We keep losing research and humanoid customers because our dealers have no hand to sell with our arms. I'd like you to design one: a five-fingered right hand with twenty axes, direct-drive in the sense that each joint has its own motor and there are no tendons. We're a small specialist maker, so think 200 a year, sold through dealers. They fix things on their own bench with hand tools, and they must be able to swap a whole digit without soldering. After the dealer's margin I need build cost under about 4,000 euros, and I won't pay for tooling that 200 hands can't carry.

It has to look and work like a hand: no more than 290 mm from the arm's face to the longest fingertip with all electronics inside, palm no wider than 110 mm without the thumb, and under 800 g, because every gram comes off the arm's payload. Each finger pad should press with 10 N and the thumb pad with 6.5 N. A bent finger should carry 3 kg hooked over its first link. The thumb must meet every finger, the little one too. An empty hand should close from fully open in 3.5 s.

The arm gives 24 V, 48 W at most, and CAN. Its adapter has a 20 mm spigot, four M3 screws on a 34 mm square, and a 3 mm dowel 15 mm from the centre. When someone hits the stop button the supply is cut, and the hand must not drop what it holds. After power-up it must know every joint's angle without a homing run. Use is indoors in labs, dry, with some dust and sweaty hands.

## Design

**What 10 N at a pad asks of each joint**

The middle finger is the longest: 43 + 38 + 31 = 112 mm from base knuckle to end. So 10 N there asks 1.12 N m at the base, 0.69 N m at the middle joint and 0.31 N m at the tip joint. The hooked 3 kg is worse for the base: 30 N at the far end of a 43 mm link is 1.29 N m. A thumb swung straight out reaches about 137 mm from its upright axis, so 6.5 N asks 0.89 N m there.

The stop button shapes the layout more than these torques do. A grasp has to survive without current, so every joint either locks itself or needs a brake.

**Where twenty motors fit**

A motor across each knuckle is the obvious layout. In a 110 mm palm the fingers stand about 25 mm apart, and a gearmotor strong enough for the base is 8 mm thick and 25 mm long. It would fill the whole pitch and leave nothing for ears or bearings. It also gives only 90 mN m for a short time, less than a twelfth of what the base needs.

So each bending motor lies along the link below its joint, on the gripping side, and turns a worm; only the thumb's swing motor rides above its joint. The worm meets a toothed sector on the knuckle's shaft. Bevel gears would waste less power, but they can't give twelve to one inside a 12 mm knuckle, and they run backwards under load. Twenty brakes would break both the mass and the cost.

The base knuckle is then 17.4 mm wide over its screw heads, at a finger pitch of 25.2 mm.

**One worm thread for fifteen joints**

All fifteen fine worms are module 0.3, single start, 3 mm in pitch diameter. With greased hardened flanks and friction in the journals, one newton at the teeth costs 0.39 mN m at the worm. A sector of 44 teeth has a 6.6 mm pitch radius, so it multiplies motor torque by 6.6 / 0.39 = 17.

- **Finger base, 8 mm motor:** 0.73 N m continuous, 1.52 N m short-time, against 1.12 for a press and 1.29 for the hook.
- **Middle joint, 6 × 20 mm motor:** 0.76 N m short-time against 0.69.
- **Tip joint, 36 teeth, 6 × 14.5 mm motor:** 0.40 N m short-time against 0.31. The middle finger has a longer motor here.
- **Little finger's middle joint, 6 × 17 mm motor:** 0.55 N m short-time against 0.54 at the pad's outer edge.

The fingers press on short-time torque for about a second, then hold on the worm without current.

Under the hook, the base teeth carry 1.29 N m / 6.6 mm = 195 N. On one tooth 3.2 mm wide that is 195 / (3.2 × 0.3 × 0.4) ≈ 510 MPa at its root. Bronze would yield, so the sectors are hobbed from 42CrMo4 and hardened. The worms are case-hardened 16MnCr5.

A gearhead's small shaft can't take 195 N endways. Each worm therefore runs in a phosphor bronze nose that bears it at both ends, and the 0.9 mm flat at the end of its pivot pushes on a hardened disc at 195 / 0.64 = 305 MPa. The thumb's swing drive hangs head down, so a grip presses its worm toward the gearhead. That one gets a thrust ball bearing, 3 × 6 × 2.8 mm.

**Knuckles that live in dust and sweat**

The knuckles only rock, and they lie open. Small ball bearings would rust and dent, so flanged dry-running polymer bushes carry them. If one side took the whole 195 N, the pressure would be highest on the bush's outside, where 1.15 mm of its length bears: 195 / (5.5 × 1.15) = 31 MPa of the 80 that they bear.

The ears are only 1.2 mm thick, too thin to hold a bush. A disc of 303 stainless wraps each finger ear and gives the bush its seat. A hexagon shaft keys the sector to the upper link.

**Spreading the fingers**

Each finger root turns on two 3 × 8 mm ball bearings, and the base motor hangs between them. A 4 mm motor straight on that pivot would give 6.5 mN m, or 0.05 N at the fingertip. Instead it turns an M2 spindle in a slim strut that pushes an arm 8 mm from the pivot. That gives 6.5 / 0.345 = 19 N of push and at least 0.13 N m over ±10 degrees. The thread's 4.2 degrees of lead lock it.

**A thumb that reaches the little finger**

The thumb stands on an upright shaft with 110 degrees of opposition. With opposition at 108 degrees and the little finger's base bent 78, the two pads meet.

A flat 17 mm gearmotor drives this shaft through a one-start worm and a bought bronze wheel of 40 teeth. Two starts would turn the thumb twice as fast, but their 7.1 degrees of lead lie so close under the friction angle of 7.3 that a shaken grasp could creep. One start has 3.6 degrees. After losses it gives 1.42 N m continuous, and at 45 degrees a second the thumb's 110 degrees take 2.4 s. The worm runs between two angular contact bearings, whose seats are bored in one pass.

**Making 200 a year without tooling**

Links, roots, barrels and palm frame are milled from 7075-T6, which lets a link's back and side walls be only 1.2 mm thick and saves mass. Heel, neck and wrist housing are 6061-T6, where heat flow counts more than strength. Discs, shafts and noses are turned.

The cost aim settles the covers. Moulds for a dozen shapes can't be spread over 200 hands, so they are printed in PA12. It also settles the motors: stock brush gearmotors in five sizes plus the flat one, with worms, noses and sectors made here in a few shared sizes.

**Wires and angles**

A 0.6 mm twisted pair makes one loose turn round the sector's hub at each knuckle it crosses. A silicone clamp holds it above the knuckle, and at the middle knuckles a saddle holds it below as well, so bending only tightens the turn. Below the base knuckles the sensor leads start at their solder pads without a saddle; their life there is to be tested.

Each joint carries a magnet and a Hall sensor that reads the field's direction, which is meant to give its angle at power-up. Each digit has its own driver board, in a stack that stands on the heel, and one 12-way plug. The wrist holds the power board and the CAN controller.

**Putting it together, and taking a digit out**

Each digit is built as a unit with its leads. The wrist is wired first, then neck, heel and frame are stacked on it. The fingers slide onto their stubs from the palm side, the cross bar closes the struts' forks, and the thumb's drive carrier, the thumb and the knuckle bar follow. The palm plate and back plate go on last.

The price of this order is that a finger with its strut comes out only after the palm plate, knuckle bar, thumb, drive carrier with its posts, and cross bar, and two pressed pins have to be driven out of the thumb's shaft and its bonded magnet broken loose. It needs no soldering, but it is a long bench job.

**Check against the brief**

- **Length:** met, 256 mm with the middle finger straight.
- **Palm width:** met, just under 98 mm over the thumb's web.
- **Mass:** to be tested. The budget is 246 g for fingers, 110 thumb, 180 palm and 160 wrist, about 700 g.
- **10 N at each finger pad:** met by calculation for three fingers, on short-time torque. The little finger is the tightest, at 10.3 N on its pad's outer edge and 9.5 N at its very end. That 3 % margin rests on an assumed friction of 0.1, and the knuckle's dry bushes can use it up, so the little finger needs a stronger middle motor or a larger sector there, and is still to be tested.
- **6.5 N at the thumb:** met, 0.89 N m needed of 1.42 at opposition. The swing joint, with 6.5 N × 118 mm = 0.77 N m against 0.73 continuous, and the tip joint, with 0.24 against 0.20, need their short-time torque of 1.52 and 0.49 N m.
- **3 kg hook:** the drive suffices, with 1.29 of 1.52 N m; the flanks' contact pressure is to be worked out, and teeth, worm pivots and bonds are to be tested.
- **Thumb to every finger:** met at the index finger, with 58 degrees of opposition, and at the little finger, with 108; the other two lie between, but their poses have still to be found.
- **Closing in 3.5 s:** not shown yet. The slowest joint takes 102 / 34.7 = 2.9 s at its motor's no-load speed; the drag of gears and leads must be added, and has 0.6 s left.
- **24 V and CAN:** one plug brings both, but the boards are drawn bare and their circuits aren't designed yet.
- **48 W:** met, since the controller holds the motors to 3.2 A at 12 V. With 4 A and converter losses the arm would see 2.2 A, or 53 W. With 3.2 A it sees 53 × 3.2 / 4 = 42.4 W, which leaves room for a poorer converter; the digits may then have to tighten in turn.
- **Arm adapter:** met; the wrist's underside has its pilot, threads and dowel hole.
- **Holding without power:** to be tested. The fine worms' lead is 5.7 degrees against a friction angle of 6.1, and the opposition worm's is 3.6 against 7.3. Journals and gearheads add friction, but vibration could make a grasp creep on the fine worms. They keep their lead, since one newton at the teeth drives them back with 1.5 mm × tan 5.7° = 0.15 mN m and their flanks and journals resist with 0.21, but all must hold a shaken grasp with the power off. If the fine ones creep, they need less lead, which costs pad force or closing time.
- **Angles at power-up:** twenty sensors give them if each field's direction is unambiguous over its joint's range, which needs calculating. They are zeroed in a fixture, and again after a digit swap, so a dealer needs that fixture too; whether that is acceptable is yours to say.
- **Digit swap:** no soldering, but to be tested for time, for the pressed pins and for the bonded magnet. Both need fastenings that hand tools undo. The thumb is changed together with its opposition motor and sensor, which share its plug.
- **Cost:** not costed. Stock brush motors, shared gears and printed covers serve it, but the parts must be priced against the 4,000 euros before release.

Two weak spots remain. The spread pushes sideways with only about 1 N at a fingertip. The gear teeth lie open and want cleaning and fresh grease after dusty work. Sweat can rust them and the open ball bearings, so that need stays open: the teeth need guards, the bearings shields and stainless steel.

design.py (build123d, millimetres) builds the pieces and their assembly, and ends with product, the parts list, where each made piece names the folder of its shop programs. Part 1 of 4:

FILE: design.py
"""Five-finger robot hand with twenty driven axes: a right hand, upright on its wrist."""

from collections import defaultdict, namedtuple
from math import acos, asin, atan2, cos, degrees, dist, hypot, pi, radians, sin, sqrt, tan

from build123d import *


# ---- Knuckles. A link's x is its hinge, z runs along it, +y is the gripping side.
class Bearing(namedtuple("Bearing", "name bore outer width")):
    seat = property(lambda b: b.outer - SNUG)


B684 = Bearing("618-4", 4, 9, 2.5)
B693 = Bearing("693", 3, 8, 3)
B785 = Bearing("718-5", 5, 11, 3)  # angular contact

# The knuckles only rock, under up to 200 N a side, and lie open to sweat and grit: they run dry in flanged polymer bushes, at 30 of the 80 MPa that these bear
Bush = namedtuple("Bush", "name bore outer flange")
BUSH_4, BUSH_3 = Bush("Bush 4", 4, 5.5, 7.5), Bush("Bush 3", 3, 4.5, 6)
BUSH_L, BUSH_FLANGE, BUSH_SUNK, END_PLAY = 2.5, 0.75, 0.3, 0.04  # length, thickness of the flange, its depth under the disc's face, and its gap to the screw's head

EAR = 1.2  # thickness of ears and side walls
SIDE_PLAY = 0.2  # between an ear and the web inside it
LEAD_IN = 0.3  # chamfer of a seat
HEAD = 0.6  # height of an ultra-low screw head
PRESS, SNUG, GLUE, RUN = 0.02, 0.01, 0.04, 0.03  # on diameter: interference of shafts and of bearings and pins, bond gap, running play
WIRE = 0.6  # a round lead: two high-flex wires, AWG 34 in strands of 0.025, twisted at a short lay
PIN = 2  # reamed holes of all pins, which are hardened, and pressed in with 0.01 to 0.02 of interference
PIN_HEAD, PIN_END, CLIP = (3, 0.35), 0.8, (1.5, 4, 0.4, 1.28)  # an eye pin's head, and its end beyond the groove; groove, outside, thickness and throat of its clip, DIN 6799 1.5
PIN_EYE = round(PIN + PRESS + RUN, 2)
LUG = 2.2  # radius of the metal round a pin
NECK_SHARE, NECK_LEAN, NECK_FILLET = 0.72, 22, 1.6  # an ear's neck, which keys the disc
SHAFT_THREAD, SHAFT_HOLE, HEX_TURN = 2, 4.6, 30  # tapped ends of a knuckle shaft, and the turn that sets a flat of its hexagon toward the gripping side
HEX_PLAY, EAR_HOLE, DRUM_HUB = 0.08, 1.4, 1.6  # over the flats of a knuckle's hexagon shaft: the broached holes, those in the ears, and the sector's hubs


class Knuckle(namedtuple("Knuckle", "d ear half web shaft bush")):
    """Disc and ear diameters, half width over the ears, web thickness, and the shaft's width across flats."""

    ear_in = property(lambda k: k.half - EAR)
    web_out = property(lambda k: k.ear_in - SIDE_PLAY)
    web_in = property(lambda k: k.web_out - k.web)
    seat = property(lambda k: k.half + 0.05)
    flange = property(lambda k: k.seat + BUSH_L)
    end = property(lambda k: k.flange + END_PLAY)
    face = property(lambda k: k.flange + BUSH_SUNK)


K15 = Knuckle(15, 12.4, 7.5, 2.2, 5, BUSH_4)
K12 = Knuckle(12, 9.8, 5.5, 1.2, 4, BUSH_4)
K11 = Knuckle(11, 8.8, 5.5, 1.2, 4, BUSH_4)
K9 = Knuckle(9, 7, 5, 1, 3.5, BUSH_3)
K8 = Knuckle(8, 6.4, 5, 1, 3.5, BUSH_3)
DISC_RING = 10.4  # sunk ring in the face of the largest disc

# ---- Drives. A stock planetary gearmotor turns a worm in a bronze nose, and the worm turns a sector on the knuckle's shaft. With 5.7 degrees of lead the worms lock themselves
# Size over all, ratio, winding, the motor's speed without load, and the gearhead's continuous and short-time torque in mN m
Motor = namedtuple("Motor", "d length ratio volts rpm rated peak grams")
M8X25 = Motor(8, 25, 136, 12, 40000, 43, 90, 7)
M6X20 = Motor(6, 20, 216, 6, 55000, 23, 45, 3.1)
M6X17 = Motor(6, 17, 216, 6, 55000, 16.6, 40, 2.6)
M6X14 = Motor(6, 14.5, 216, 6, 55000, 12, 29, 2.2)
M4X18 = Motor(4, 18, 216, 3, 55000, 6.5, 14, 1.3)
MOTORS = (M8X25, M6X20, M6X17, M6X14, M4X18)
OUTPUT, DRIVE_SLOT = (1.5, 1, 2), 1.05  # a gearhead's shaft: diameter, width over its two flats, and length; the slot that takes it
END_CAP = ((0.76, 1.4), (0.5, 1))  # a motor's two rear steps: their share of its diameter, and their length
FINE_MODULE, FINE_WORM_D, FINE_BACKLASH, PRESSURE = 0.3, 3, 0.02, 20
THREAD_Z, WORM_PIVOT, WORM_JOURNAL, WORM_NECK = (-1.9, 1.7), (1.5, 2.6), 3.7, 2.2  # a fine worm's thread, from the hinge; diameter and end of its pivot; its rear journal, and the neck before this
THRUST_DISC = 0.25  # thickness of the hardened disc that the pivot's end runs on; it is chosen to leave the worm its end play
# The swing drive hangs head down, so a grip presses its worm toward the gearhead. A grooved thrust ball bearing, 3 x 6 x 2.8, stands between them
THRUST_BEARING, THRUST_WASHER, THRUST_FREE = Bearing("F3-6M", 3, 6, 2.8), 1, 0.2  # thickness of its washers; on diameter, how free each is of the other's seat
THRUST_STEP = (6.8, 5.4)  # the nose's step round that bearing: its diameter, and from the hinge back to its end
TEETH_SPAN, MAGNET_ANGLE = (-36, 117), -65  # on a sector, in degrees from the gripping side toward its link
Magnet = namedtuple("Magnet", "name d high")
RIM_MAGNET, SMALL_MAGNET, MAGNET_ROOM = Magnet("Rim magnet", 3, 2), Magnet("Small rim magnet", 2.5, 2), 1.05  # each stands in a notch, with so much air at its sides
SLIP, CUP_L, CUP_FLOOR, NOSE_TOP, NOSE_FLATS = 0.05, 4, 0.6, 3.4, (1.05, 1.3)  # play of a worm and bond gap of a motor; a nose's cup, its end beyond the hinge, and its flats toward the sector
FRICTION, FINE_FRICTION, GEARING = 0.12, 0.1, 0.68  # of greased steel on bronze, and of hardened flanks in MoS2 grease; efficiency of the flat gearmotor


class Nose(namedtuple("Nose", "name bore cup tube reach window flange thrust", defaults=(0, None))):
    """Diameters of the gearhead, of the cup round it and of the tube; from the hinge back to the gearhead's face, and to the end of the window; the thrust bearing on that face."""

    rear = property(lambda n: -n.reach - CUP_L - 2 * bool(n.flange))
    shoulder = property(lambda n: n.rear + 0.8 if n.flange else CUP_FLOOR - n.reach)
    seat = property(lambda n: (n.flange or n.cup) + SLIP)
    throat = property(lambda n: n.cup + SLIP if n.flange else n.tube + 0.2)
    worm = property(lambda n: SWING_WORM if n.thrust else WORMS[n.reach])


BASE_NOSE, MIDDLE_NOSE = Nose("Base nose", 8, 8.8, 5.4, 12, 4.6), Nose("Middle nose", 6, 6.8, 5, 12, 4.3)
TIP_NOSE, LITTLE_NOSE = Nose("Tip nose", 6, 6.8, 4.6, 8.5, 3.7), Nose("Little nose", 6, 6.8, 4.6, 6, 3.7)
SWING_NOSE, THUMB_NOSE = Nose("Swing nose", 8, 8.8, 5.4, 8.5, 4.6, thrust=THRUST_BEARING), Nose("Thumb nose", 8, 10, 5.4, 8.5, 5.1, 11)
NOSES, WORMS = (BASE_NOSE, MIDDLE_NOSE, TIP_NOSE, LITTLE_NOSE, SWING_NOSE, THUMB_NOSE), {6: "Short worm", 8.5: "Medium worm", 12: "Long worm"}
SWING_WORM = "Swing worm"


class Sector(namedtuple("Sector", "name teeth knuckle drum wide notch magnet", defaults=(RIM_MAGNET,))):
    """Teeth of the whole wheel, diameter and width of the drum that it shows at the back, and from the axis to the floor of its magnet's notch. Leads coil round its hubs."""

    pitch = property(lambda s: FINE_MODULE * s.teeth / 2)
    tip = property(lambda s: s.pitch + FINE_MODULE)
    apart = property(lambda s: s.pitch + FINE_WORM_D / 2)


SECTOR, TIP_SECTOR = Sector("Sector", 44, K12, 10, 3.2, 3.1), Sector("Tip sector", 36, K9, 7.8, 4, 2.9, SMALL_MAGNET)
LITTLE_SECTOR, THUMB_SECTOR = Sector("Little sector", 36, K9, 7.8, 2.7, 2.9, SMALL_MAGNET), Sector("Thumb sector", 54, K15, 13.2, 5.2, 5.2)
SECTORS = (SECTOR, TIP_SECTOR, LITTLE_SECTOR, THUMB_SECTOR)

# A barrel holds a nose. From the hinge back: its rear and front, its grooves, and the ends of its keel; the wall that the keel lies on, and how deep it reaches, which are; the height of its collar
Barrel = namedtuple("Barrel", "name nose d rear front grooves keel wall deep collar", defaults=(0,))
FIRST_BARREL = Barrel("First barrel", MIDDLE_NOSE, 9, 27, 10.8, (12.8, 24.8), (27, 14.4), K11.ear_in, 12.5, 1.4)
SECOND_BARREL = Barrel("Second barrel", TIP_NOSE, 8.4, 19.3, 7.3, (9, 17.4), (20.9, 13.1), K9.ear_in, 11.3, 1)
LITTLE_FIRST_BARREL = Barrel("Little first barrel", LITTLE_NOSE, 8.4, 18.3, 4.8, (6.6, 16.4), (20.9, 13.1), K9.ear_in, 11.3)
LITTLE_BARREL = Barrel("Little barrel", LITTLE_NOSE, 8.2, 16.3, 4.8, (6.6, 14.4), (20.9, 13.1), K8.ear_in, 11.3)
THUMB_BARREL = Barrel("Thumb barrel", MIDDLE_NOSE, 9.4, 23.9, 10.4, (12, 21.6), (23.9, 14.4), -K12.ear_in, 13.9, 1.8)
LARGE_BARREL = Barrel("Large barrel", THUMB_NOSE, 14.4, 29, 11.6, (13, 15.2), (29, 16.4), -K15.ear_in, 9.1)
BARRELS = (FIRST_BARREL, SECOND_BARREL, LITTLE_FIRST_BARREL, LITTLE_BARREL, THUMB_BARREL, LARGE_BARREL)
KEEL, KEEL_EDGE, KEEL_PAST = 2.8, 1.9, 2.2  # thickness of a keel, its holes' distance from the edges, and their run-out
BAND, BARREL_BEVEL, BAND_CUTTER, COLLAR = (0.6, 0.3), 0.4, 6, 1.8  # width and depth of a groove; a collar's diameter over its bore

Drive = namedtuple("Drive", "motor nose sector barrel", defaults=(None,))
BASE_DRIVE, SWING_DRIVE = Drive(M8X25, BASE_NOSE, SECTOR), Drive(M8X25, SWING_NOSE, SECTOR)
MIDDLE_DRIVE, TIP_DRIVE = Drive(M6X20, MIDDLE_NOSE, SECTOR, FIRST_BARREL), Drive(M6X14, TIP_NOSE, TIP_SECTOR, SECOND_BARREL)
LITTLE_MIDDLE_DRIVE, LITTLE_TIP_DRIVE = Drive(M6X17, LITTLE_NOSE, LITTLE_SECTOR, LITTLE_FIRST_BARREL), Drive(M6X14, LITTLE_NOSE, TIP_SECTOR, LITTLE_BARREL)
THUMB_BASE_DRIVE, THUMB_TIP_DRIVE = Drive(M8X25, THUMB_NOSE, THUMB_SECTOR, LARGE_BARREL), Drive(M6X14, MIDDLE_NOSE, SECTOR, THUMB_BARREL)

# ---- Links: length, knuckles at base and top, depth of the back behind the hinges, and the drive that it carries
Link = namedtuple("Link", "name length base top back drive")
FIRST = Link("First link", 43, K12, K11, 5.6, MIDDLE_DRIVE)
FIRST_LITTLE = Link("Little first link", 34.5, K12, K9, 5.6, LITTLE_MIDDLE_DRIVE)
SECOND = Link("Second link", 35, K11, K9, 5.6, TIP_DRIVE)
SECOND_MIDDLE = Link("Middle second link", 38, K11, K9, 5.6, TIP_DRIVE._replace(motor=M6X17))
SECOND_LITTLE = Link("Little second link", 32.5, K9, K8, 5.6, LITTLE_TIP_DRIVE)
THUMB_LINK = Link("Thumb link", 38, K15, K12, 7, THUMB_TIP_DRIVE)
LINKS = (FIRST, FIRST_LITTLE, SECOND, SECOND_MIDDLE, SECOND_LITTLE, THUMB_LINK)
LINK_FLOOR, LINK_DEPTH, LINK_BEVEL = 1.2, 5, 0.5  # thickness of the back, depth over the side walls, chamfer between them
BASE_WINDOW, TOP_WINDOW = 3, 1.8  # gaps between the back and the discs
LINK_SPOT = (2.8, 0.15)  # sunk ring round the upper hole in a link's back
CLAMP, CLAMP_T, CLAMP_AT = (4.6, 1.8), 1, (1.3, 12.4)  # sides and thickness of a lead clamp, and its place beside the keel
SADDLE_H, SADDLE_AT, SADDLE_SLOT, SADDLE_ARCH = 2.4, 1.15, (2.1, 1.5), (1.1, 1.6)  # a lead saddle: height, distance from its board's hole, place and depth of its slots, half width and height of its arch
SENSOR_L, SENSOR_W, SENSOR_HOLE, BOARD = 7.2, 6.2, 1.9, 0.8  # angle sensor board and its hole from the end away from the chip
STAY_L, STAY_EYE, STAY_SHANK, STAY_T = 15.5, 3.8, 1.5, 1.5  # the bright rods beside the thumb's barrels
LINK_STAY, LINK_SCALLOP = (-3.4, 12.4), -4.6  # the lower eye of the one on the thumb's link, and the height of the wall between its eyes

# ---- Fingertips: the seam between core and cap, the core's gripping face, the top of the slot that the worm's nose swings into, and the cap's sections (z, back, front, half width, corner)
Tip = namedtuple("Tip", "name base half seam face slot screw dowel rows")
TIP = Tip("Tip", K9, 4.8, [(-1.5, 7.3), (-0.8, 11.5), (1.2, 17.5), (1.4, 24), (2.6, 26.4)], [(4.7, 26.4), (6.7, 16), (5, 7.3)], 10.2, (2.6, 13.4), (3.2, 23.4),
          [(7.4, -5.6, 8, 4.8, 0.8), (11.5, -4.9, 8, 4.8, 1.8), (16, -3.9, 8, 4.8, 2.9), (21.5, -3.2, 7.4, 4.8, 3.4), (26.5, -3, 5.7, 4.7, 3.6), (29, -2.3, 4.7, 3.8, 3), (30.5, -0.9, 3.2, 2.2, 1.7), (31, 0.3, 2, 0.9, 0.6)])
TIP_LITTLE = Tip("Little tip", K8, 4.4, [(-1.4, 6.2), (-1, 9.6), (0.8, 14.6), (1, 19.6), (2.2, 21.6)], [(4.2, 21.6), (6, 13.4), (4.4, 6.2)], 10.2, (2.4, 12.6), (2.8, 19.2),
                 [(6.3, -5.1, 7, 4.4, 0.8), (9.6, -4.6, 7, 4.4, 1.6), (13.2, -3.6, 7, 4.4, 2.6), (17.5, -2.9, 6.6, 4.4, 3), (21.7, -2.7, 5.2, 4.3, 3.2), (23.8, -2, 4.2, 3.4, 2.7), (25.1, -0.8, 2.8, 2, 1.5), (25.5, 0.2, 1.8, 0.8, 0.6)])
TONGUE, PAD, CAP_GAP, TIP_SCREW = 3, 1, 0.2, -2.6  # cap's tongue in the core, grip pad, seam, seat of the cross screw
# The thumb's cap is a bulging sleeve over a blade, with a strip of its own along the back
TIP_THUMB = Tip("Thumb tip", K12, 6.4, [(-1, 8.8), (0.4, 13), (0.6, 22)], [(3.2, 32.4), (8, 22), (5.6, 8.8)], 11.4, (3, 13.2), None,
                [(9.4, -2.2, 7.6, 6, 1.6), (14, -1.6, 8.7, 6.4, 2.8), (20, -0.8, 8.7, 6.4, 3.2), (26, -1.6, 7.2, 5.9, 3.2), (32, -3.2, 4.2, 5.4, 3), (35, -3.4, 2.4, 4.4, 2.6), (36.3, -2.6, 0.9, 2.7, 1.6), (36.8, -1.8, -0.2, 1.2, 0.6)])
STRIP, STRIP_T, STRIP_HALF = [(-5, 7), (-2.9, 19.6, 12), (-4.2, 33.4)], 1.4, 4.4  # the line of its face, its thickness and half width

# ---- Spread struts: a gearmotor in a slim tube turns an M2 spindle in the rod end. With 4.2 degrees of lead the thread locks itself
STRUT_D, STRUT_L, STRUT_FLOOR, STRUT_EYE, STRUT_FLAT = 4.8, 27.2, 4, 3, (2.6, 3.4)  # the tube: its length from the eye, the floor that the motor stands on, the eye's pin, and its flats
SPINDLE, SPINDLE_HEAD, SPINDLE_END = (2, 0.4), (3.3, 2.6), 34.5  # thread, head and end of the spindle
GLAND, GLAND_HOLE, GLAND_SLOT, STRUT_COLLAR = (4.5, 0.5), 3.3, (1.05, 0.5), (5.6, 3.6)  # the gland's fine thread, its depth in the tube, the slot for its key, and the tube's collar round it
ROD_D, ROD_EYE, ROD_FLAT, ROD_HOLE = 3.6, 4.2, (2.2, 3.4), 8
ROD_ENDS = {"Short rod end": 11.8, "Long rod end": 16.7}

# ---- Fingers: x and z of the spread pivot, side of its arm, pose (spread, three bends), links and tip
Finger = namedtuple("Finger", "name x z arm pose links tip")
PITCH, OUTER_Z, INNER_Z, KNUCKLE_Y = 25.2, 120, 126, -21
FINGERS = [
    Finger("index", -1.5 * PITCH, OUTER_Z, 1, (-1, 11, 21, 16), (FIRST, SECOND), TIP),
    Finger("middle", -0.5 * PITCH, INNER_Z, -1, (-1.5, -4.5, 22.5, 16), (FIRST, SECOND_MIDDLE), TIP),
    Finger("ring", 0.5 * PITCH, INNER_Z, 1, (3.5, -4, 24.5, 13), (FIRST, SECOND), TIP),
    Finger("little", 1.5 * PITCH, OUTER_Z, -1, (5, -11, 32, 11), (FIRST_LITTLE, SECOND_LITTLE), TIP_LITTLE),
]
SPREAD_RANGE, BASE_RANGE, MIDDLE_RANGE, TIP_RANGE = (-10, 10), (-14, 90), (-7, 95), (0, 79)  # from the straight finger

# A finger's root holds the base drive between the two spread bearings; its origin is the base knuckle
ROOT_DROP, ROOT_LEAN, ROOT_BACK, ROOT_FRONT, LEDGE_BEVEL = 18, -15, -2.2, 18.7, 2
ROOT_LEDGE, ROOT_DECK, ROOT_SLOPE = (-7, -7.4, -6.2), (5.2, -9.7), [(15.4, -13.2), (12.6, -10.6)]  # the ledge's edge, underside and top; edge and height of the sensor's deck
ROOT_TAIL, ROOT_TAIL_T, LEAD_HOLE = (-1.7, 3.7, -39), 2.3, (3.5, 2, 1.5)  # the tail carries the spread sensor; place and size of the leads' two holes
BASE_SENSOR, SPREAD_SENSOR, DECK_THREAD = (0, 3.1), (1.5, -36.8), 2.3  # screws of the sensor boards on its deck and on its tail, and the depth of the first one's hole
MAGNET, MAGNET_HOLE, MAGNET_DROP = (3, 1.5), 3.05, 12  # the spread magnet sits in the knuckle bar's edge, so far under the pivot
ARM_REACH, ARM_Y, ARM_SLOT, ARM_HALF = 8, 1, 2.4, 2.7
PIN_GRIP = 2 * ARM_HALF + 0.1
TAB, TAB_RIB, TAB_FRONT = (6.4, 8.6, 2.2), (3.4, 0.5, 1.2), -5.5  # the steel tab: width, height and thickness; width and height of its middle rib, and how far this rises above the sides
STUB, STUB_FLANGE = 4, 0.3

# ---- Thumb: an upright shaft, an arm, and the cradle that swings on it
THUMB_AXIS, THUMB_Z, THUMB_ARM, THUMB_DIP = (-14, 1.5), 60.5, 19, 15
THUMB_POSE = (4.5, -28.3, 9.8, 17)
OPPOSE_RANGE, SWING_RANGE, THUMB_BASE_RANGE, THUMB_TIP_RANGE = (0, 110), (-104, -14), (-8, 61), (0, 72)
CRADLE_TOP, CRADLE_BACK, CRADLE_WALL, CRADLE_R = (-6.1, 42.6), -13.5, 1.4, 5.6  # its knuckle, its back, and the radius of its cheeks
CRADLE_IN, CRADLE_OUT, CRADLE_BOSS = 4.8, 8.1, (-4.6, 7.3, 12.5)  # faces of the cheeks
CRADLE_OPEN, CRADLE_FAR, CRADLE_STAY = (6, 30.4), -0.6, (-10.1, 10.4)  # depth and top of the opening in the near side; height of the far wall; the lower eye of the stay
FAR_WALL, KEEL_SPOT, CRADLE_RIB = 3, (4.2, 0.8), 4.2  # thickness of the far wall under the large barrel's keel, and the spot face of its screw; inner face of the rib under the near ear
FOOT_PLAN = [(-13.4, 6.4, 1.5), (-13.4, -4.2, 5), (-8.4, -10, 6), (0.6, -10.4, 6), (8, -4, 5), (8.4, 3.6, 4), (-3.4, 4.6, 3), (-6.4, 7.4, 2)]  # the cover on the near cheek
FOOT_FACE, FOOT_SEAT, FOOT_FLOOR, FOOT_SCREWS = 10.8, 9.2, 6.4, [(-10.2, 4.4), (4.6, -3)]
CLOVER = [(-1.2, -0.4, 8.2), (-8.4, -0.4, 5.2), (-8.2, -4.2, 5), (-3.6, -5.6, 5.6)]  # the lobes of its pocket: (y, z, diameter)
DRUM, DRUM_HALF = (6.4, 0.4, 13.6), (K15.ear_in + 0.1, 8.2)  # the dark drum beside the large knuckle: (y, z, diameter), and the faces of its cheeks
ARM_THICK, ARM_EYE, ARM_FORK, ARM_HUB, ARM_MAGNET = 9, 5.2, 7.6, 11, (4.4, 180)  # the fork's radius and depth; radius and angle of the swing magnet
ARM_LOBE = 2  # radius of the metal round that magnet
THUMB_SHAFT, OPPOSE_MAGNET, OPPOSE_RING, FLOAT = 5, 76.4, (8, 3), 0.5
MODULE, WHEEL_TEETH, WORM_STARTS, WORM_PITCH_D, BACKLASH = 0.5, 40, 1, 8, 0.03
WORM_Z, WHEEL_FACE, WHEEL_HUB, WORM_LENGTH, WORM_CREST = 92, 4.6, (10, 5), 7, 4.6
LEAD_ANGLE = round(degrees(atan2(WORM_STARTS * MODULE, WORM_PITCH_D)), 2)
WORM_SHOULDER, WORM_SHIM, WORM_WALL = 7.1, (9.4, 0.2), 1.2  # from the worm's middle to each bearing; bore and thickness of the shim; wall round a seat
MOTOR_D, MOTOR_L, MOTOR_SHAFT = 17, 16, (3, 6.5)
MOTOR_PCD, MOTOR_EAR, MOTOR_TURN = 21.4, (4.8, 1.2), 55  # two ears of its flange: their size, and their angle from level
MOTOR_TORQUE, MOTOR_RPM, MOTOR_RATIO, PEAK = 1.6, 30000, 100, 1.25  # the flat gearmotor: continuous torque in mN m, speed, ratio, and current limit over rated current

# ---- Palm: depths along y, and outlines as (x, z, corner radius) of the right half
PLATE_Y, FRAME_Y, INNER_Y, SKIRT_Y = -29, -26.5, -23.5, -22
PLATE_SPLIT, SKIRT_TOP, SKIRT, PLATE_BEVEL, WINDOW_BEVEL = 66.3, 112, 1.4, 0.9, 0.5
PLATE_TOP = [(42.3, 114, 6), (44.6, 118, 4), (44.6, 123.5, 4), (41, 127.3, 3), (32, 127.3, 1.6), (28.6, 124.8, 2), (21.2, 125.4, 2), (18, 130.2, 1.6), (7.4, 130.2, 1.6), (4.4, 126.6, 2)]
PLATE_FOOT = [(9, 49.7, 0.6), (15.6, 64.6), (15.6, 70), (27, 70), (26, PLATE_SPLIT), (32.3, PLATE_SPLIT)]
MID_WINDOW = [(8.7, 66, 4), (11, 115.2, 4)]
SIDE_WINDOW = [(13.4, 65.2, 6), (27.6, 65.2, 7), (37.4, 115.2, 8), (15.6, 115.2, 4.5)]
SLOT_Z, SLOT_L, SLOT_W = 121.7, 17.6, 5
PLATE_SCREWS, COVER_SCREW = [(19.5, 121.5), (10, 62.4)], (23.6, 60.5)
HEEL_Z, FLOOR_Z, FLOOR_Y, COVER_END, COVER_Z, COVER_LOBE = 47.5, 50.5, -8.5, -15, 42.3, 58
BOWL_END, BOWL = 13.4, [(41.2, 20.6, 16, 7), (44, 25.2, 21.8, 8.5), (48.4, 27.8, 23.6, 10)]  # the heel covers' sides: height, half width, front, and radius of the corner
COVER_SWELL = [(33, -12, 56), (32.6, -11, 51), (30, -10, 47)]  # the left cover swells toward the thumb's foot
ARCH, ARCH_Y = ([(15, 42), (12.8, 45.8), (10.8, HEEL_Z)], [(10.8, 42), (9, 46.2, 1.6)]), -26  # outside and inside of the rim over the neck
WALL_OUT = [(23.5, HEEL_Z), (30, 56.5, 12), (32.2, PLATE_SPLIT, 12), (47.3, 101, 12)]
WALL_IN = [(20.4, FLOOR_Z, 3.1), (25.6, 57.5, 6), (28, 66, 6), (34.9, 79.4, 6), (45.5, 103, 8)]
WALL_LUG, WALL_LUG_R, LUG_SEAT, WALL_PEG, WALL_BEVEL, WALL_EXTRA = (-11.2, 129.5), 4, 0.8, (-8.8, 120), 2.8, 1.4  # the wall beside the thumb is thicker by the last
WALL_SCREWS, FOOT_SCREW = [(-10.6, 87), (-10.6, 76), (-7.4, 96.6)], (-12.9, 62.4)  # (y, z); three hold the web, and the last closes a spare tapped hole
WALL_SLOT = (2.2, 70.6, 78)  # width and ends of the opening where the far wall leaves the lattice
WEB_T, WEB_SEAT = 2.6, 1.4
WEB_PLAN = [(-15.6, 68.4, 2), (-15.6, 97.6, 3), (-10.4, 101.6, 3), (-10.4, 110), (-6, 110), (-5.4, 102.6, 8), (3, 99, 1), (-0.4, 90, 10), (-9, 68.4, 2)]
BAR_Y, BAR_T, BAR_EAR, BAR_BEVEL = KNUCKLE_Y + ROOT_FRONT + STUB_FLANGE, 4, 2, 3.2  # knuckle bar
LUG_X, LUG_T, LUG_EYES, LUG_RING = (-24.6, 0), 2, [(-23, 135.2, 3.4), (-19.4, 131.4, 2.5)], 0.25  # the two lugs between the base knuckles: (y, z, radius) of their eyes, and the rim round each screw
LUG_FOOT, LUG_SCREWS = (3.6, 4.8), (123.4, 127.4)  # width and depth of their feet on the knuckle bar
PEDESTALS = {"Inner pedestal": (0.5 * PITCH, 130.2, INNER_Z + 10, 5.2), "Outer pedestal": (37, 127.3, OUTER_Z + 10, 4.4)}  # x, foot, top and half width
PEDESTAL_TOP, PEDESTAL_SLOT, PEDESTAL_PEG = (3.4, -26.8), 1.8, (2.6, 1.4, 1.5)  # half width and rear edge of the top
ANCHOR_Z, RIB_X, ANCHOR_X, CLEVIS_X = 81, 12.2, 17.5, 24.5  # the inner struts stand over the frame's ribs, the outer ones beside them
CLEVIS_H, CLEVIS_LEG, CLEVIS_SCREW = 5, (21.4, 67.6), (11.6, 73)
CLEVIS_Y = (KNUCKLE_Y + ARM_Y - STRUT_FLAT[0] / 2 - 0.1, KNUCKLE_Y + ARM_Y + STRUT_FLAT[0] / 2 + 0.1)
CROSS_H, CROSS_T = 3.8, 2
CARRIER_Y, CARRIER_T, CARRIER_LEGS, SHELF = -7.5, 2, [(RIB_X, ANCHOR_Z), (11.9, 102.2)], (94.6, 98)
POST_D, POST_PILOT, POST_STUD, POST_HOLE, POST_KEY = 4, (3, 1.5), 3, 6, 3.2  # the carrier's posts
DOWELS = [(-8.5, -17.5), (8.5, -17.5)]  # through neck, heel and frame
PALM_Y, PALM_T, PALM_BEND, PALM_LIP = 12.4, 1.5, 102, (50, 11)  # gripping plate
PALM_SCREWS = [(6.6, 96.3), (-6.6, 96.3), (11, 51.5), (18, 51.5)]
DRIVER_AT, DRIVER_SIZE, DRIVER_HOLE, DRIVER_GAP = (9, -8.4, 55.5), (28, 22), (12, 2.4), 4

# ---- Wrist
WRIST_X, WRIST_Y, WRIST_H, WRIST_FLOOR, NECK_Z = 21, (-24, 22), 37, 5.5, (36, 42)
WRIST_ROUND, WRIST_RIM, HATCH = 3, 1, (12.4, 34)  # rounds of the foot and the top
WRIST_PAD, WRIST_PAD_H = (-19.5, -4, 18, 35.5, 3), 8  # the pad on the far side: its edges and corner radius, and its height
WRIST_TOE = [(26.4, 0, 5.5), (26.4, 9, 5), (22, 15, 6)]  # (y, z, radius)
WRIST_SCOOP = [(3, 21.4, -24), (8, 19.2, -19.6), (13, 16.6, -15.6), (19, 16, -14.4), (25, 16.6, -15.6), (30, 19.2, -19.6), (35, 21.4, -24)]  # a corner's hollow: at each height, where it meets the back and the side
NECK_SCREWS = [(x, y) for y in (-15.5, 16) for x in (-15.5, 15.5)]
FLOOR_SCREWS, CABLE_WAY, NECK_SEAT = [(-6.5, -12), (6.5, -12)], (3.5, 3.5, 12), 3
MOUNT_Y, MOUNT_SQUARE, MOUNT_PILOT = 1, 34, 20  # to the arm's own adapter: four M3 on a 34 square, pilot 20 H7 and a dowel
COVER_T, COVER_SCREWS = 3, [(x, z) for x in (-16.8, 16.8) for z in (4.8, 33)]
PANEL_T, PANEL_SCREWS, EARTH_SCREW, EARTH_SEAT = 1.5, [(21.6, 6.6), (-7, 5.2)], (-16.8, 17.4), 3.4  # the last screw takes a bonding strap, if the arm has one
PANEL = [(-10.5, 2.2, 1.6), (25.4, 2.2, 4.4), (25.4, 9, 4), (20.4, 14.4, 5), (20.4, 35.4, 2), (-13.5, 35.4, 3), (-13.5, 14, 6), (-9, 8.5, 4)]
PANEL_WINDOW = [(-7, 8.6, 2), (12.5, 8.6, 2), (14.7, 13.7, 1.6), (-10, 13.7, 1.6)]
PORT, PORT_SIZE, PORT_T, PORT_SEAT, PORT_THREAD = (2, 23.8), (28, 20), 6, 2, (10, 1)
PORT_SCREWS = [(PORT[0] + y, PORT[1] + z) for y in (-11.4, 11.4) for z in (-7.4, 7.4)]
PORT_PINS, PORT_HOLE = [(-8.8, 21.6), (-8.8, 26)], (-2.6, 15.6)
BOSS_D, BOSS_L, CABLE = 12, 14, 4.6
STANDOFF_KEY, STANDOFF_STUD = 3.5, 3
WRIST_BOARD, WRIST_BOARD_Y, WRIST_HOLES, POWER_Z, WRIST_GAP = (23, 37), -1, (8.7, 15.5), 8, 12
WRIST_LEDGE, PLUG_BAY = 14.7, (-1.8, 6.2)  # up to the ledge the walls are thick, for the threads behind the panel's window
HEAT_PAD, HEAT_SEAT = (-11.4, 3.6, -13, -3, 1), 0.8  # edges and thickness of the gap pad under the converter, and depth of its seat
SENSOR_PADS, DIGIT_LEVELS = (2.35, -1.7), ("little", "ring", "index", "thumb", "middle")  # a pair of pads on a sensor board; whose driver board lies where
DIGIT_SOCKET, BUS_SOCKET = 5.4, -7.6  # along a driver board's front edge
INLET_AT, OUTLET_AT, FEED_AT, CAN_AT = (-11, 3), (8.2, 0), (9.4, -1.4), (-11, -1.5)  # sockets of the power board and the controller
BUS_OUTLETS = [(-4.6, 8), (-1.1, -2), (0.8, 8), (4.3, -2), (6.2, 8)]  # on the controller, one for each driver board
HARNESS, BUS_CABLE, CORE = 2, 1.8, 1.2  # six pairs in a sleeve, six wires of AWG 28, one of AWG 22 or 24
SLEEVE_END, SLEEVE_ASIDE = (0.8, -29), 2.4  # under a root: (y, z) where the harness fans out, and how far it gives way to an inner strut's collar
CABLE_RUN = [(-67, -2, 20.6), (-81, -8.6, 15.6), (-90.6, -18.6, 10.6), (-94.8, -31, 6.6), (-94.8, -45, 4.4), (-91, -67, 3.6), (-84.4, -87, 3.6)]
PLUG_AT, PLUG_TURN = (-79.4, -105, 3.6), 11


# ======================================================================== sketches and features

X, Y, Z = Vector(1, 0, 0), Vector(0, 1, 0), Vector(0, 0, 1)
CUT = Mode.SUBTRACT


def outline(corners):
    """A polygon through (u, v); a third number rounds that corner."""
    points, edges, ends = [Vector(*c[:2]) for c in corners], [], []
    for k, corner in enumerate(corners):
        p, r = points[k], corner[2] if len(corner) > 2 else 0
        a, b = (points[k - 1] - p).normalized(), (points[(k + 1) % len(points)] - p).normalized()
        half = acos(max(-1, min(1, a.dot(b)))) / 2
        ends.append((p + a * (r / tan(half)), p + b * (r / tan(half))))
        if r:
            edges.append(Edge.make_three_point_arc(ends[-1][0], p + (a + b).normalized() * (r / sin(half) - r), ends[-1][1]))
    edges += [Edge.make_line(a[1], b[0]) for a, b in zip(ends, ends[1:] + ends[:1]) if (a[1] - b[0]).length > 1e-6]
    face = Face(Wire(edges))
    return Sketch([face if face.normal_at().Z > 0 else -face])


def belt(wheels):
    """The outline that runs anticlockwise round circles (u, v, r); r = 0 is a corner."""
    lines = []
    for (u0, v0, r0), (u1, v1, r1) in zip(wheels, wheels[1:] + wheels[:1]):
        out = atan2(v1 - v0, u1 - u0) - acos((r0 - r1) / hypot(u1 - u0, v1 - v0))
        lines.append((out, (u0 + r0 * cos(out), v0 + r0 * sin(out)), (u1 + r1 * cos(out), v1 + r1 * sin(out))))
    edges = [Edge.make_line(a, b) for _, a, b in lines]
    for k, (u, v, r) in enumerate(wheels):
        if r:
            mid = lines[k - 1][0] + (lines[k][0] - lines[k - 1][0]) % (2 * pi) / 2
            edges.append(Edge.make_three_point_arc(lines[k - 1][2], (u + r * cos(mid), v + r * sin(mid)), lines[k][1]))
    face = Face(Wire(edges))
    return Sketch([face if face.normal_at().Z > 0 else -face])


def hexagon_corners(flats, turn=HEX_TURN):
    return [polar(flats / sqrt(3), turn + 60 * k) for k in range(6)]


def hexagon(flats, turn=HEX_TURN):
    return outline(hexagon_corners(flats, turn))


def polar(r, angle):
    return r * cos(radians(angle)), r * sin(radians(angle))


def box(u0, u1, v0, v1, r=0):
    return outline([(u0, v0, r), (u1, v0, r), (u1, v1, r), (u0, v1, r)])


def ring(u, v, d):
    return Sketch([Face(Wire.make_circle(d / 2, Plane((u, v, 0))))])


def both(half):
    """The corners of a right half, followed by their mirror images."""
    return half + [(-c[0], *c[1:]) for c in reversed(half)]


def flipped(corners, side):
    return [(side * c[0], *c[1:]) for c in corners]


def prism(sketch, axis, a, b, mode=Mode.ADD):
    """Extrudes a sketch from a to b: along x it is drawn in (y, z), along y in (x, z), along z in (x, y)."""
    plane, way = {"x": (Plane.YZ.offset(a), X), "y": (Plane.XZ.offset(-a), Y), "z": (Plane.XY.offset(a), Z)}[axis]
    extrude(plane * sketch, amount=abs(b - a), dir=way * (1 if b > a else -1), mode=mode)


def holes(places, axis, d, a, b):
    """Holes at places of the same sketch planes, from a to b. Tapped holes have their thread's diameter."""
    for u, v in places:
        prism(ring(u, v, d), axis, a, b, CUT)


def hole(at, way, d, depth):
    extrude(Plane(at, z_dir=way) * ring(0, 0, d), amount=depth, mode=CUT)


def lead_in(at, way, d):
    add(Solid.make_cone(d / 2 + LEAD_IN, d / 2, LEAD_IN, Plane(at, z_dir=way)), mode=CUT)


def bearing_seat(at, way, b, depth=None):
    hole(at, way, b.seat, depth or b.width)
    lead_in(at, way, b.seat)


def bush_seat(at, way, b, sunk, depth):
    """From a face inward: room for the flange, which lies so far under it, and the reamed hole."""
    hole(at, way, b.flange + 0.1, sunk + BUSH_FLANGE)
    hole(at, way, b.outer, depth)
    lead_in(Vector(at) + way * (sunk + BUSH_FLANGE), way, b.outer)


def turned(profile, mode=Mode.ADD):
    """Revolves (r, z) about z; a third number is the radius of the arc that leads to that point."""
    with BuildLine(mode=Mode.PRIVATE) as line:
        for a, b in zip(profile, profile[1:] + profile[:1]):
            RadiusArc(a[:2], b[:2], -b[2]) if len(b) > 2 else Line(a[:2], b[:2])
    revolve(Plane.XZ * Face(Wire(line.edges())), Axis.Z, mode=mode)


def spun(y, z, angle):
    """A point of a link that is bent by angle toward the gripping side."""
    a = radians(angle)
    return y * cos(a) + z * sin(a), z * cos(a) - y * sin(a)


def keyhole(k, reach, lean, grow=0):
    """An ear with its neck, which leaves downward and leans toward the back."""
    r, w, f = k.ear / 2 + grow, NECK_SHARE * k.ear / 2 + grow, NECK_FILLET - grow
    drop = sqrt((r + f) ** 2 - (w + f) ** 2)
    touch = ((w + f) * r / (r + f), -drop * r / (r + f))
    with BuildSketch(mode=Mode.PRIVATE) as ear:
        with BuildLine():
            ThreePointArc(touch, (0, r), (-touch[0], touch[1]))
            RadiusArc((-touch[0], touch[1]), (-w, -drop), f)
            Polyline((-w, -drop), (-w, -reach), (w, -reach), (w, -drop))
            RadiusArc((w, -drop), touch, f)
        make_face()
    return ear.sketch.rotate(Axis.Z, -lean)


# ======================================================================== knuckles

def disc_profile(k):
    """From the skirt's rim outward."""
    r, top, seat, room = k.d / 2, k.face - k.ear_in, k.bush.outer / 2, k.bush.flange / 2 + 0.05
    floor = top - BUSH_SUNK - BUSH_FLANGE
    mouth = [(DISC_RING / 2, top), (DISC_RING / 2, top - BUSH_SUNK), (room, top - BUSH_SUNK)] if k is K15 else [(room, top)]
    return [(seat, 0), (r - 0.15, 0), (r, 0.15), (r, top - 0.4), (r - 0.4, top), *mouth, (room, floor), (seat + LEAD_IN, floor), (seat, floor - LEAD_IN)]


def disc_dimples(k):
    r = (k.d / 2 + disc_profile(k)[5][0]) / 2
    return [(r * cos(a * pi / 2), r * sin(a * pi / 2)) for a in range(4)] if k.d > 10 else []


def disc(k):
    """Holds a bush; its skirt wraps the ear, whose neck keys it."""
    top = k.face - k.ear_in
    with BuildPart() as part:
        turned(disc_profile(k))
        prism(keyhole(k, k.d, 0, GLUE / 2), "z", 0, EAR, CUT)
        holes(disc_dimples(k), "z", 0.7, top - 0.5, top)
    return part.part


def shaft_profile(k):
    j, shoulder = (k.bush.bore - RUN) / 2, k.half - 0.1
    half = [(k.shaft, shoulder), (j, shoulder), (j, k.end - 0.2), (j - 0.15, k.end), (0, k.end)]
    return [(x, -z) for x, z in reversed(half)] + half


def shaft(k):
    """Its hexagon keys the sector to the link's webs; the head of a screw at each end runs on a bush's flange"""
    with BuildPart() as part:
        turned(shaft_profile(k))
        prism(hexagon(k.shaft, 0), "z", -k.end, k.end, Mode.INTERSECT)
        for side in (1, -1):
            holes([(0, 0)], "z", SHAFT_THREAD, side * k.end, side * (k.end - SHAFT_HOLE))
    return part.part


def pin_profile(grip):
    """From the head, which bears on z = 0, to the groove and the end."""
    (head, high), r, groove, land = PIN_HEAD, (PIN + PRESS) / 2, CLIP[0] / 2, grip + CLIP[2] + 0.05
    end, tip = land + PIN_END, (PIN - RUN) / 2
    return [(0, -high), (head / 2 - 0.15, -high), (head / 2, 0.15 - high), (head / 2, 0), (r, 0), (r, grip - 0.3), (tip - 0.1, grip), (groove, grip), (groove, land), (tip, land), (tip, end - 0.15), (tip - 0.15, end), (0, end)]


def make_eye_pin():
    """Carries a strut's rod end. The press keeps it from turning; its head and a clip keep it in"""
    with BuildPart() as part:
        turned(pin_profile(PIN_GRIP))
    return part.part


def make_disc_15(): return disc(K15)
def make_disc_12(): return disc(K12)
def make_disc_11(): return disc(K11)
def make_disc_9(): return disc(K9)
def make_disc_8(): return disc(K8)
def make_shaft_15(): return shaft(K15)
def make_shaft_12(): return shaft(K12)
def make_shaft_9(): return shaft(K9)


# ======================================================================== links and fingertips

def sensor_screw(link):
    """The board ends just short of the sector's teeth."""
    return link.length - link.drive.sector.tip - SENSOR_L + SENSOR_HOLE


def channel_start(link):
    return link.base.d / 2 + 5


def keel_holes(b):
    """The dowel and the screw in a barrel's keel, as (y, z) from the worm's middle. The large barrel's screw stands midway to a second dowel."""
    rear, front = KEEL_EDGE - b.keel[0], -KEEL_EDGE - b.keel[1]
    return [(KEEL_EDGE - b.deep, z) for z in ((rear, (rear + front) / 2, front) if b is LARGE_BARREL else (rear, front))]


def wall_holes(drive, top):
    """The same holes in the wall of a link whose upper hinge is at top."""
    return [(top[0] + drive.sector.apart + y, top[1] + z) for y, z in keel_holes(drive.barrel)]


def stay_eyes(lower):
    return [lower, (lower[0], lower[1] + STAY_L)]


def webs(k, top):
    """The side view of a link's base: its hub, which runs up to the corners in top."""
    return belt([(0, 0, k.ear / 2), *[(*c, 0) for c in top]])


def link(s):
    """A channel with two webs at its base and two ears at its top."""
    base, top, wall, floor = s.base, s.top, LINK_DEPTH - s.back, LINK_FLOOR - s.back
    start, window = channel_start(s), base.d / 2 + BASE_WINDOW
    w, a = NECK_SHARE * top.ear / 2, radians(NECK_LEAN)
    neck = lambda side, y: (y, s.length + (y * cos(a) - side * w) / sin(a))  # where an edge of the neck reaches y
    shoulder, (dowel_at, screw_at), far = base.d / 2 + 0.5, wall_holes(s.drive, (0, s.length)), s.drive.barrel.wall
    with BuildPart() as part:
        with BuildSketch(mode=Mode.PRIVATE) as side:
            add(keyhole(top, s.length / 2, NECK_LEAN).moved(Pos(0, s.length)))
            add(box(-20, -s.back, 0, s.length), mode=CUT)
            add(outline([(-s.back, window - 1), (-s.back + 1.6, shoulder), (wall, shoulder), neck(1, wall), neck(-1, -s.back)]))
        prism(side.sketch, "x", -top.half, top.half)
        prism(webs(base, [(wall, start - 0.4), (-s.back, start + 1), (-s.back, window - 1)]), "x", -base.web_out, base.web_out)
        for edge in (1, -1):
            prism(outline(flipped([(top.half - LINK_BEVEL, -s.back), (top.half + 0.7, -s.back + LINK_BEVEL + 0.7), (top.half + 0.7, -s.back)], edge)), "z", -10, s.length + 10, CUT)
        if s is THUMB_LINK:
            (y, low), (_, high) = stay_eyes(LINK_STAY)
            prism(ring(y, low, STAY_EYE) + ring(y, high, STAY_EYE), "x", top.ear_in, base.web_out)
            prism(box(LINK_SCALLOP, 5, low + STAY_EYE / 2, high - STAY_EYE / 2, 1.5), "x", top.ear_in, base.web_out, CUT)
            holes([(y, low), (y, high)], "x", 1.6, top.ear_in - 1, base.web_out)
        # channel for the barrel's keel, the sensor and the leads
        prism(box(-top.ear_in, top.ear_in, start, s.length + 10, 1.5), "y", floor, 15, CUT)
        prism(box(-base.web_in, base.web_in, -10, start + 2), "y", floor, 15, CUT)
        prism(box(-base.web_in, base.web_in, -10, window, 1), "y", -s.back, floor, CUT)
        prism(box(-top.ear_in, top.ear_in, s.length - top.d / 2 - TOP_WINDOW, s.length + 10, 1), "y", -s.back, floor, CUT)
        prism(hexagon(base.shaft + HEX_PLAY), "x", -10, 10, CUT)
        holes([(0, s.length)], "x", top.shaft + EAR_HOLE, -10, 10)
        holes([dowel_at], "x", PIN, far, 2 * far)
        holes([screw_at], "x", 2.1, far, 2 * far)
        holes([(0, sensor_screw(s))], "y", 1.6, -s.back, floor)
        holes([(0, sensor_screw(s))], "y", LINK_SPOT[0], -s.back, LINK_SPOT[1] - s.back)
        holes([(0, window + 1.6)], "y", 0.8, -s.back, floor)
    return part.part


def make_stay():
    """A rail beside a barrel of the thumb, which keeps the leads in the channel."""
    r, shank = STAY_EYE / 2, STAY_SHANK / 2
    with BuildPart() as part:
        with BuildSketch():
            add(box(-shank, shank, 0, STAY_L))
            for z, collar in ((0, r + 1), (STAY_L, STAY_L - r - 2.2)):
                add(ring(0, z, STAY_EYE))
                add(box(-shank - 0.4, shank + 0.4, collar, collar + 1.2, 0.3))
        extrude(amount=STAY_T)
        holes(stay_eyes((0, 0)), "z", 1.7, 0, STAY_T)
    return part.part


def make_first_link(): return link(FIRST)
def make_little_first_link(): return link(FIRST_LITTLE)
def make_second_link(): return link(SECOND)
def make_middle_second_link(): return link(SECOND_MIDDLE)
def make_little_second_link(): return link(SECOND_LITTLE)
def make_thumb_link(): return link(THUMB_LINK)


def make_lead_clamp():
    """Squeezes the leads against a link's floor, just above their coils"""
    with BuildPart() as part:
        prism(box(-CLAMP[0] / 2, CLAMP[0] / 2, 0, CLAMP[1]), "z", 0, CLAMP_T)
        prism(box(-2 * WIRE, 2 * WIRE, 0, WIRE - 0.1), "z", 0, CLAMP_T, CUT)
    return part.part


def make_lead_saddle():
    """Stands on a sensor board, between its solder pads and the knuckle, and grips the leads just below their coils: no solder joint feels the hinge turn"""
    (x, deep), (half, high), slot = SADDLE_SLOT, SADDLE_ARCH, (WIRE - 0.1) / 2
    with BuildPart() as part:
        prism(box(-SENSOR_W / 2, SENSOR_W / 2, 0, SADDLE_H), "z", 0, CLAMP_T)
        prism(box(-half, half, 0, high), "z", 0, CLAMP_T, CUT)
        for side in (1, -1):
            prism(box(side * x - slot, side * x + slot, 0, deep), "z", 0, CLAMP_T, CUT)
    return part.part


def seam(t, shift=0):
    first, *bends, last = [(y - shift, z) for y, z in t.seam]
    return [first, *[(*b, r) for b, r in zip(bends, (10, 10, 3))], last]

def tip_core(t):
    """Webs as on a link, and a block whose cheeks show beside the cap."""
    k, foot = t.base, t.seam[0][1]
    with BuildPart() as part:
        prism(webs(k, [(t.face[2][0] - 0.6, foot), (t.rows[0][1] + 0.8, foot)]), "x", -k.web_out, k.web_out)
        prism(outline(seam(t) + [t.face[0], (*t.face[1], 3), t.face[2]]), "x", -t.half, t.half)
        prism(box(-k.web_in, k.web_in, -10, t.slot, 1.5), "y", -10, 12, CUT)
        # mortise for the cap's tongue
        prism(box(-TONGUE / 2, TONGUE / 2, foot, t.screw[1] + 4.5, 1.3), "y", -10, t.screw[0] + 2.1, CUT)
        prism(hexagon(k.shaft + HEX_PLAY), "x", -10, 10, CUT)
        holes([t.screw], "x", 1.6, 0, t.half)
        holes([t.screw], "x", 1.8, -t.half, 0)
        holes([t.screw], "x", 3.3, -t.half, TIP_SCREW)
        for side in (1, -1):
            holes([t.dowel], "x", 1, side * t.half, side * (t.half - 2.5))
    return part.part


def cap_body(t):
    loft([Plane.XY.offset(z) * box(-half, half, back, front, r) for z, back, front, half, r in t.rows])


def tip_cap(t):
    with BuildPart() as part:
        cap_body(t)
        edge, end = seam(t, CAP_GAP), t.seam[-1][1] + CAP_GAP / 2
        prism(outline([(edge[0][0] - 0.9, 0), (edge[0][0] - 0.9, edge[0][1]), (edge[0][0] + 0.1, edge[0][1] + 1.2), *edge[1:-1], (edge[-1][0], end), (12, end), (12, 0)]), "x", -10, 10, CUT)
        prism(box(-t.base.web_in, t.base.web_in, 0, t.slot, 1.5), "y", -2.8, 0, CUT)
        # the tongue has two crush ribs that take up its play
        prism(box(CAP_GAP - TONGUE / 2, TONGUE / 2 - CAP_GAP, t.slot + 0.2, t.screw[1] + 4.3, 1.2), "y", -2.5, t.screw[0] + 1.9)
        for z in (t.screw[1] + 1.6, t.screw[1] + 2.8):
            prism(box(-TONGUE / 2 - PRESS, TONGUE / 2 + PRESS, z - 0.4, z + 0.4), "y", -2.5, t.screw[0] + 1.2)
        holes([t.screw], "x", 1.8, -10, 10)
        holes([(0, t.rows[0][0] + 2)], "y", 1, -10, t.rows[0][1] + 1.3)
    return part.part


def blade(grow=0):
    """The side view of the thumb tip's core, inside its cap."""
    (y0, z0), (y1, z1), (y2, z2) = TIP_THUMB.seam
    front = TIP_THUMB.face[2][0] + grow
    return outline([(y0 - grow, z0), (front, z0), (front, z1 + 4, 3), (y2 + 3 + grow, z2 + grow, 1), (y1 - grow, z2 + grow, 1), (y1 - grow, z1, 3)])


def make_thumb_tip_core():
    """Webs as on a link, and a blade that the cap slides over"""
    t, k = TIP_THUMB, TIP_THUMB.base
    with BuildPart() as part:
        prism(webs(k, [t.face[2], t.seam[0]]) + blade(), "x", -k.web_out, k.web_out)
        prism(box(-k.web_in, k.web_in, -10, t.slot, 1.5), "y", -10, 12, CUT)
        prism(hexagon(k.shaft + HEX_PLAY), "x", -10, 10, CUT)
        holes([t.screw], "x", 1.6, -10, 10)
    return part.part


def strip_side(inner, outer):
    """The side view of the back strip, between two depths under its face."""
    return outline([(y + outer, z, *r) for y, z, *r in STRIP] + [(y + inner, z, *r) for y, z, *r in STRIP[::-1]])


def make_thumb_tip_cap():
    t, k = TIP_THUMB, TIP_THUMB.base
    (y0, z0), (y1, z1) = t.face[:2]
    with BuildPart() as part:
        cap_body(t)
        # a land for the back strip, a flat for the pad, and the socket
        prism(strip_side(STRIP_T + 1.5, STRIP_T) & box(-10, 10, t.rows[0][0], STRIP[-1][1] - 2), "x", 0.8 - STRIP_HALF, STRIP_HALF - 0.8)
        prism(strip_side(STRIP_T, -3), "x", -10, 10, CUT)
        prism(outline([(2 * y0 - y1, 2 * z0 - z1), (2 * y1 - y0, 2 * z1 - z0), (20, z0)]), "x", -10, 10, CUT)
        prism(blade(CAP_GAP / 2), "x", -k.web_out - CAP_GAP / 2, k.web_out + CAP_GAP / 2, CUT)
        prism(box(-k.web_in, k.web_in, 0, t.slot, 1.5), "y", -2, 12, CUT)
        holes([t.screw], "x", 1.8, 0, 10)
        holes([t.screw], "x", 3.3, k.web_out + 0.9, 10)
    return part.part


def make_back_strip():
    """The flat band along the back of the thumb's tip."""
    (_, low), (_, high) = STRIP[0], STRIP[-1]
    with BuildPart() as part:
        prism(strip_side(STRIP_T, 0), "x", -STRIP_HALF, STRIP_HALF)
        prism(outline(both([(STRIP_HALF, low, 0.5), (STRIP_HALF, high - 0.2, STRIP_HALF - 0.4)])), "y", -10, 10, Mode.INTERSECT)
        holes([(0, low + 2.8)], "y", 1.6, -10, 10)
    return part.part


def pad_size(t):
    return 2 * t.half - (5 if t is TIP_THUMB else 1.6), round(dist(t.face[0], t.face[1]) - 1.5, 1)


def tip_pad(t):
    """Grip pad"""
    w, length = pad_size(t)
    with BuildPart() as part:
        prism(box(-w / 2, w / 2, 0, length, 2), "z", 0, PAD)
    return part.part


def make_tip_core(): return tip_core(TIP)
def make_little_tip_core(): return tip_core(TIP_LITTLE)
def make_tip_cap(): return tip_cap(TIP)
def make_little_tip_cap(): return tip_cap(TIP_LITTLE)
def make_tip_pad(): return tip_pad(TIP)
def make_little_tip_pad(): return tip_pad(TIP_LITTLE)
def make_thumb_tip_pad(): return tip_pad(TIP_THUMB)


def root(arm):
    """Carries the base knuckle and its drive, and turns on two bearings to spread the finger."""
    k, pivot, nose, worm = K12, -ROOT_DROP, BASE_DRIVE.nose, (0, BASE_DRIVE.sector.apart)
    w, a, bottom = NECK_SHARE * k.ear / 2, radians(-ROOT_LEAN), pivot - k.half
    (edge, under, over), (deck_edge, deck), boss, (near, far, end) = ROOT_LEDGE, ROOT_DECK, ROOT_SLOPE[1][1], ROOT_TAIL
    with BuildPart() as part:
        with BuildSketch(mode=Mode.PRIVATE) as side:
            add(keyhole(k, 9, ROOT_LEAN))
            add(outline([(edge, under), (ROOT_BACK, under), (ROOT_BACK, bottom), (ROOT_FRONT, bottom), (ROOT_FRONT, ROOT_SLOPE[0][1]), (*ROOT_SLOPE[0], 2), ROOT_SLOPE[1],
                         (w / cos(a) - boss * tan(a), boss, 2), (w / cos(a) + 6 * tan(a), -6), (0, over), (edge, over)]))
        prism(side.sketch, "x", -k.half, k.half)
        prism(ring(0, pivot, 2 * k.half) + box(-k.half, k.half, pivot, 10), "y", -10, 20, Mode.INTERSECT)
        # tail for the spread sensor, and side arm for the strut
        prism(outline(flipped([(near, pivot), (near, end, 1), (far, end, 1), (far, pivot)], arm)), "y", ROOT_FRONT - ROOT_TAIL_T, ROOT_FRONT)
        prism(outline(flipped([(0, pivot - LUG), (ARM_REACH + LUG, pivot - LUG, LUG - 0.01), (ARM_REACH + LUG, pivot + LUG, LUG - 0.01), (0, pivot + LUG)], arm)), "y", ARM_Y - ARM_HALF, ARM_Y + ARM_HALF)
        prism(box(ARM_Y - ARM_SLOT / 2, ARM_Y + ARM_SLOT / 2, pivot - 5, pivot + 5), "x", arm * (k.half - 0.3), arm * 15, CUT)
        holes([(arm * ARM_REACH, pivot)], "y", PIN, -5, 10)
        # room between the ears, the sensor's deck, the leads' holes, and the seats of the nose and the bearings
        prism(box(-k.ear_in, k.ear_in, -10, 20), "z", over, 10, CUT)
        prism(box(-k.ear_in, k.ear_in, ROOT_BACK, 25, 1.05), "z", deck, 10, CUT)
        prism(box(-k.web_in + 0.8, k.web_in - 0.8, ROOT_BACK - 1.1, 2, 1.05), "z", under, 10, CUT)
        prism(box(-k.ear_in, k.ear_in, deck_edge, 25, 1.5), "z", boss, 10, CUT)
        for side in (1, -1):
            prism(outline(flipped([(k.half - LEDGE_BEVEL, edge), (k.half, edge), (k.half, edge + LEDGE_BEVEL)], side)), "z", under, over, CUT)
        holes([BASE_SENSOR], "z", 1.6, deck - DECK_THREAD, deck)
        holes(mirrored([LEAD_HOLE[:2]]), "z", LEAD_HOLE[2], bottom, deck)
        holes([worm], "z", nose.seat, bottom, nose.shoulder)
        holes([worm], "z", nose.throat, bottom, 0)
        holes(flipped([SPREAD_SENSOR], arm), "y", 1.6, ROOT_FRONT - ROOT_TAIL_T, ROOT_FRONT)
        for face, way in ((ROOT_BACK, 1), (ROOT_FRONT, -1)):
            bearing_seat((0, face, pivot), Y * way, B693)
        holes([(0, pivot)], "y", B693.outer - 2.2, -5, 20)
        holes([(0, 0)], "x", k.shaft + EAR_HOLE, -10, 10)
    return part.part


def make_right_armed_root(): return root(1)
def make_left_armed_root(): return root(-1)


def make_steel_tab():
    """A ribbed block that hooks over a root's ledge, and covers the leads at the back of the base knuckle."""
    (wide, high, thick), (rib, proud, rise), (edge, under, over) = TAB, TAB_RIB, ROOT_LEDGE
    top, face = under + high, TAB_FRONT - thick
    with BuildPart() as part:
        prism(box(-wide / 2, wide / 2, under, top - rise, 0.3) + box(-rib / 2, rib / 2, under, top, 0.3), "y", face - proud, TAB_FRONT)
        for side in (1, -1):
            prism(box(side * rib / 2, side * (rib / 2 + 1.1), under - 1, top), "y", face - proud, face, CUT)
        prism(box(edge, 0, under, over), "x", -wide, wide, CUT)
    return part.part


STUB_PROFILE = [(0, -2.9), (STUB / 2 - 0.2, -2.9), ((STUB + PRESS) / 2, -2.5), ((STUB + PRESS) / 2, 0), (2.3, 0), (2.3, STUB_FLANGE),
                (B693.bore / 2, STUB_FLANGE), (B693.bore / 2, STUB_FLANGE + B693.width - 0.3), (B693.bore / 2 - 0.3, STUB_FLANGE + B693.width), (0, STUB_FLANGE + B693.width)]


def make_stub():
    """Journal of a spread joint, tapped through"""
    with BuildPart() as part:
        turned(STUB_PROFILE)
        holes([(0, 0)], "z", 2, -5, 5)
    return part.part


# ======================================================================== worm drives; a nose, its worm and its barrel have their origin on the worm's axis, level with the hinge

FINE_LEAD, FINE_ANGLE = pi * FINE_MODULE, round(degrees(atan2(FINE_MODULE, FINE_WORM_D)), 2)
FINE_TIP, FINE_ROOT = FINE_WORM_D / 2 + FINE_MODULE, FINE_WORM_D / 2 - 1.25 * FINE_MODULE
FINE_GAP = FINE_LEAD / 2 + FINE_BACKLASH - 2 * 1.25 * FINE_MODULE * tan(radians(PRESSURE))  # the groove's width at its root


def fine_worm_profile(reach, thrust=None):
    """Its slotted end is the journal, or a spigot through the thrust bearing that stays clear of the gearhead's face."""
    (low, high), (pivot, end), r, neck = THREAD_Z, WORM_PIVOT, WORM_JOURNAL / 2, WORM_NECK / 2
    rear, journal, tail, shoulder = SLIP - reach, -3.1 if reach < 8 else -3.7, r, []
    if thrust:
        tail = (thrust.bore - G6) / 2
        rear, shoulder = THRUST_FREE - reach, [(tail, rear + thrust.width), (r, rear + thrust.width)]
    return [(0, rear), (tail - 0.15, rear), (tail, rear + 0.15), *shoulder, (r, journal), (neck, journal), (neck, low), (FINE_TIP, low), (FINE_TIP, high - 0.3), (FINE_TIP - 0.3, high),
            (pivot / 2, high), (pivot / 2, end - 0.1), (pivot / 2 - 0.3, end), (0, end)]


def worm_grooves(lead, starts, root_r, tip_r, gap, first, count):
    """Cuts single turns of a right-hand groove; the first of them starts on +x at that z."""
    depth = tip_r + 0.1 - root_r
    wide = gap / 2 + depth * tan(radians(PRESSURE))
    section = Plane.XZ * outline([(root_r, -gap / 2), (root_r + depth, -wide), (root_r + depth, wide), (root_r, gap / 2)])
    groove = Solid.sweep(section.face(), Wire([Edge.make_helix(lead, lead, root_r)]), is_frenet=True)
    for n in range(count):
        add(groove.moved(Pos(0, 0, first + n * lead / starts)), mode=CUT)
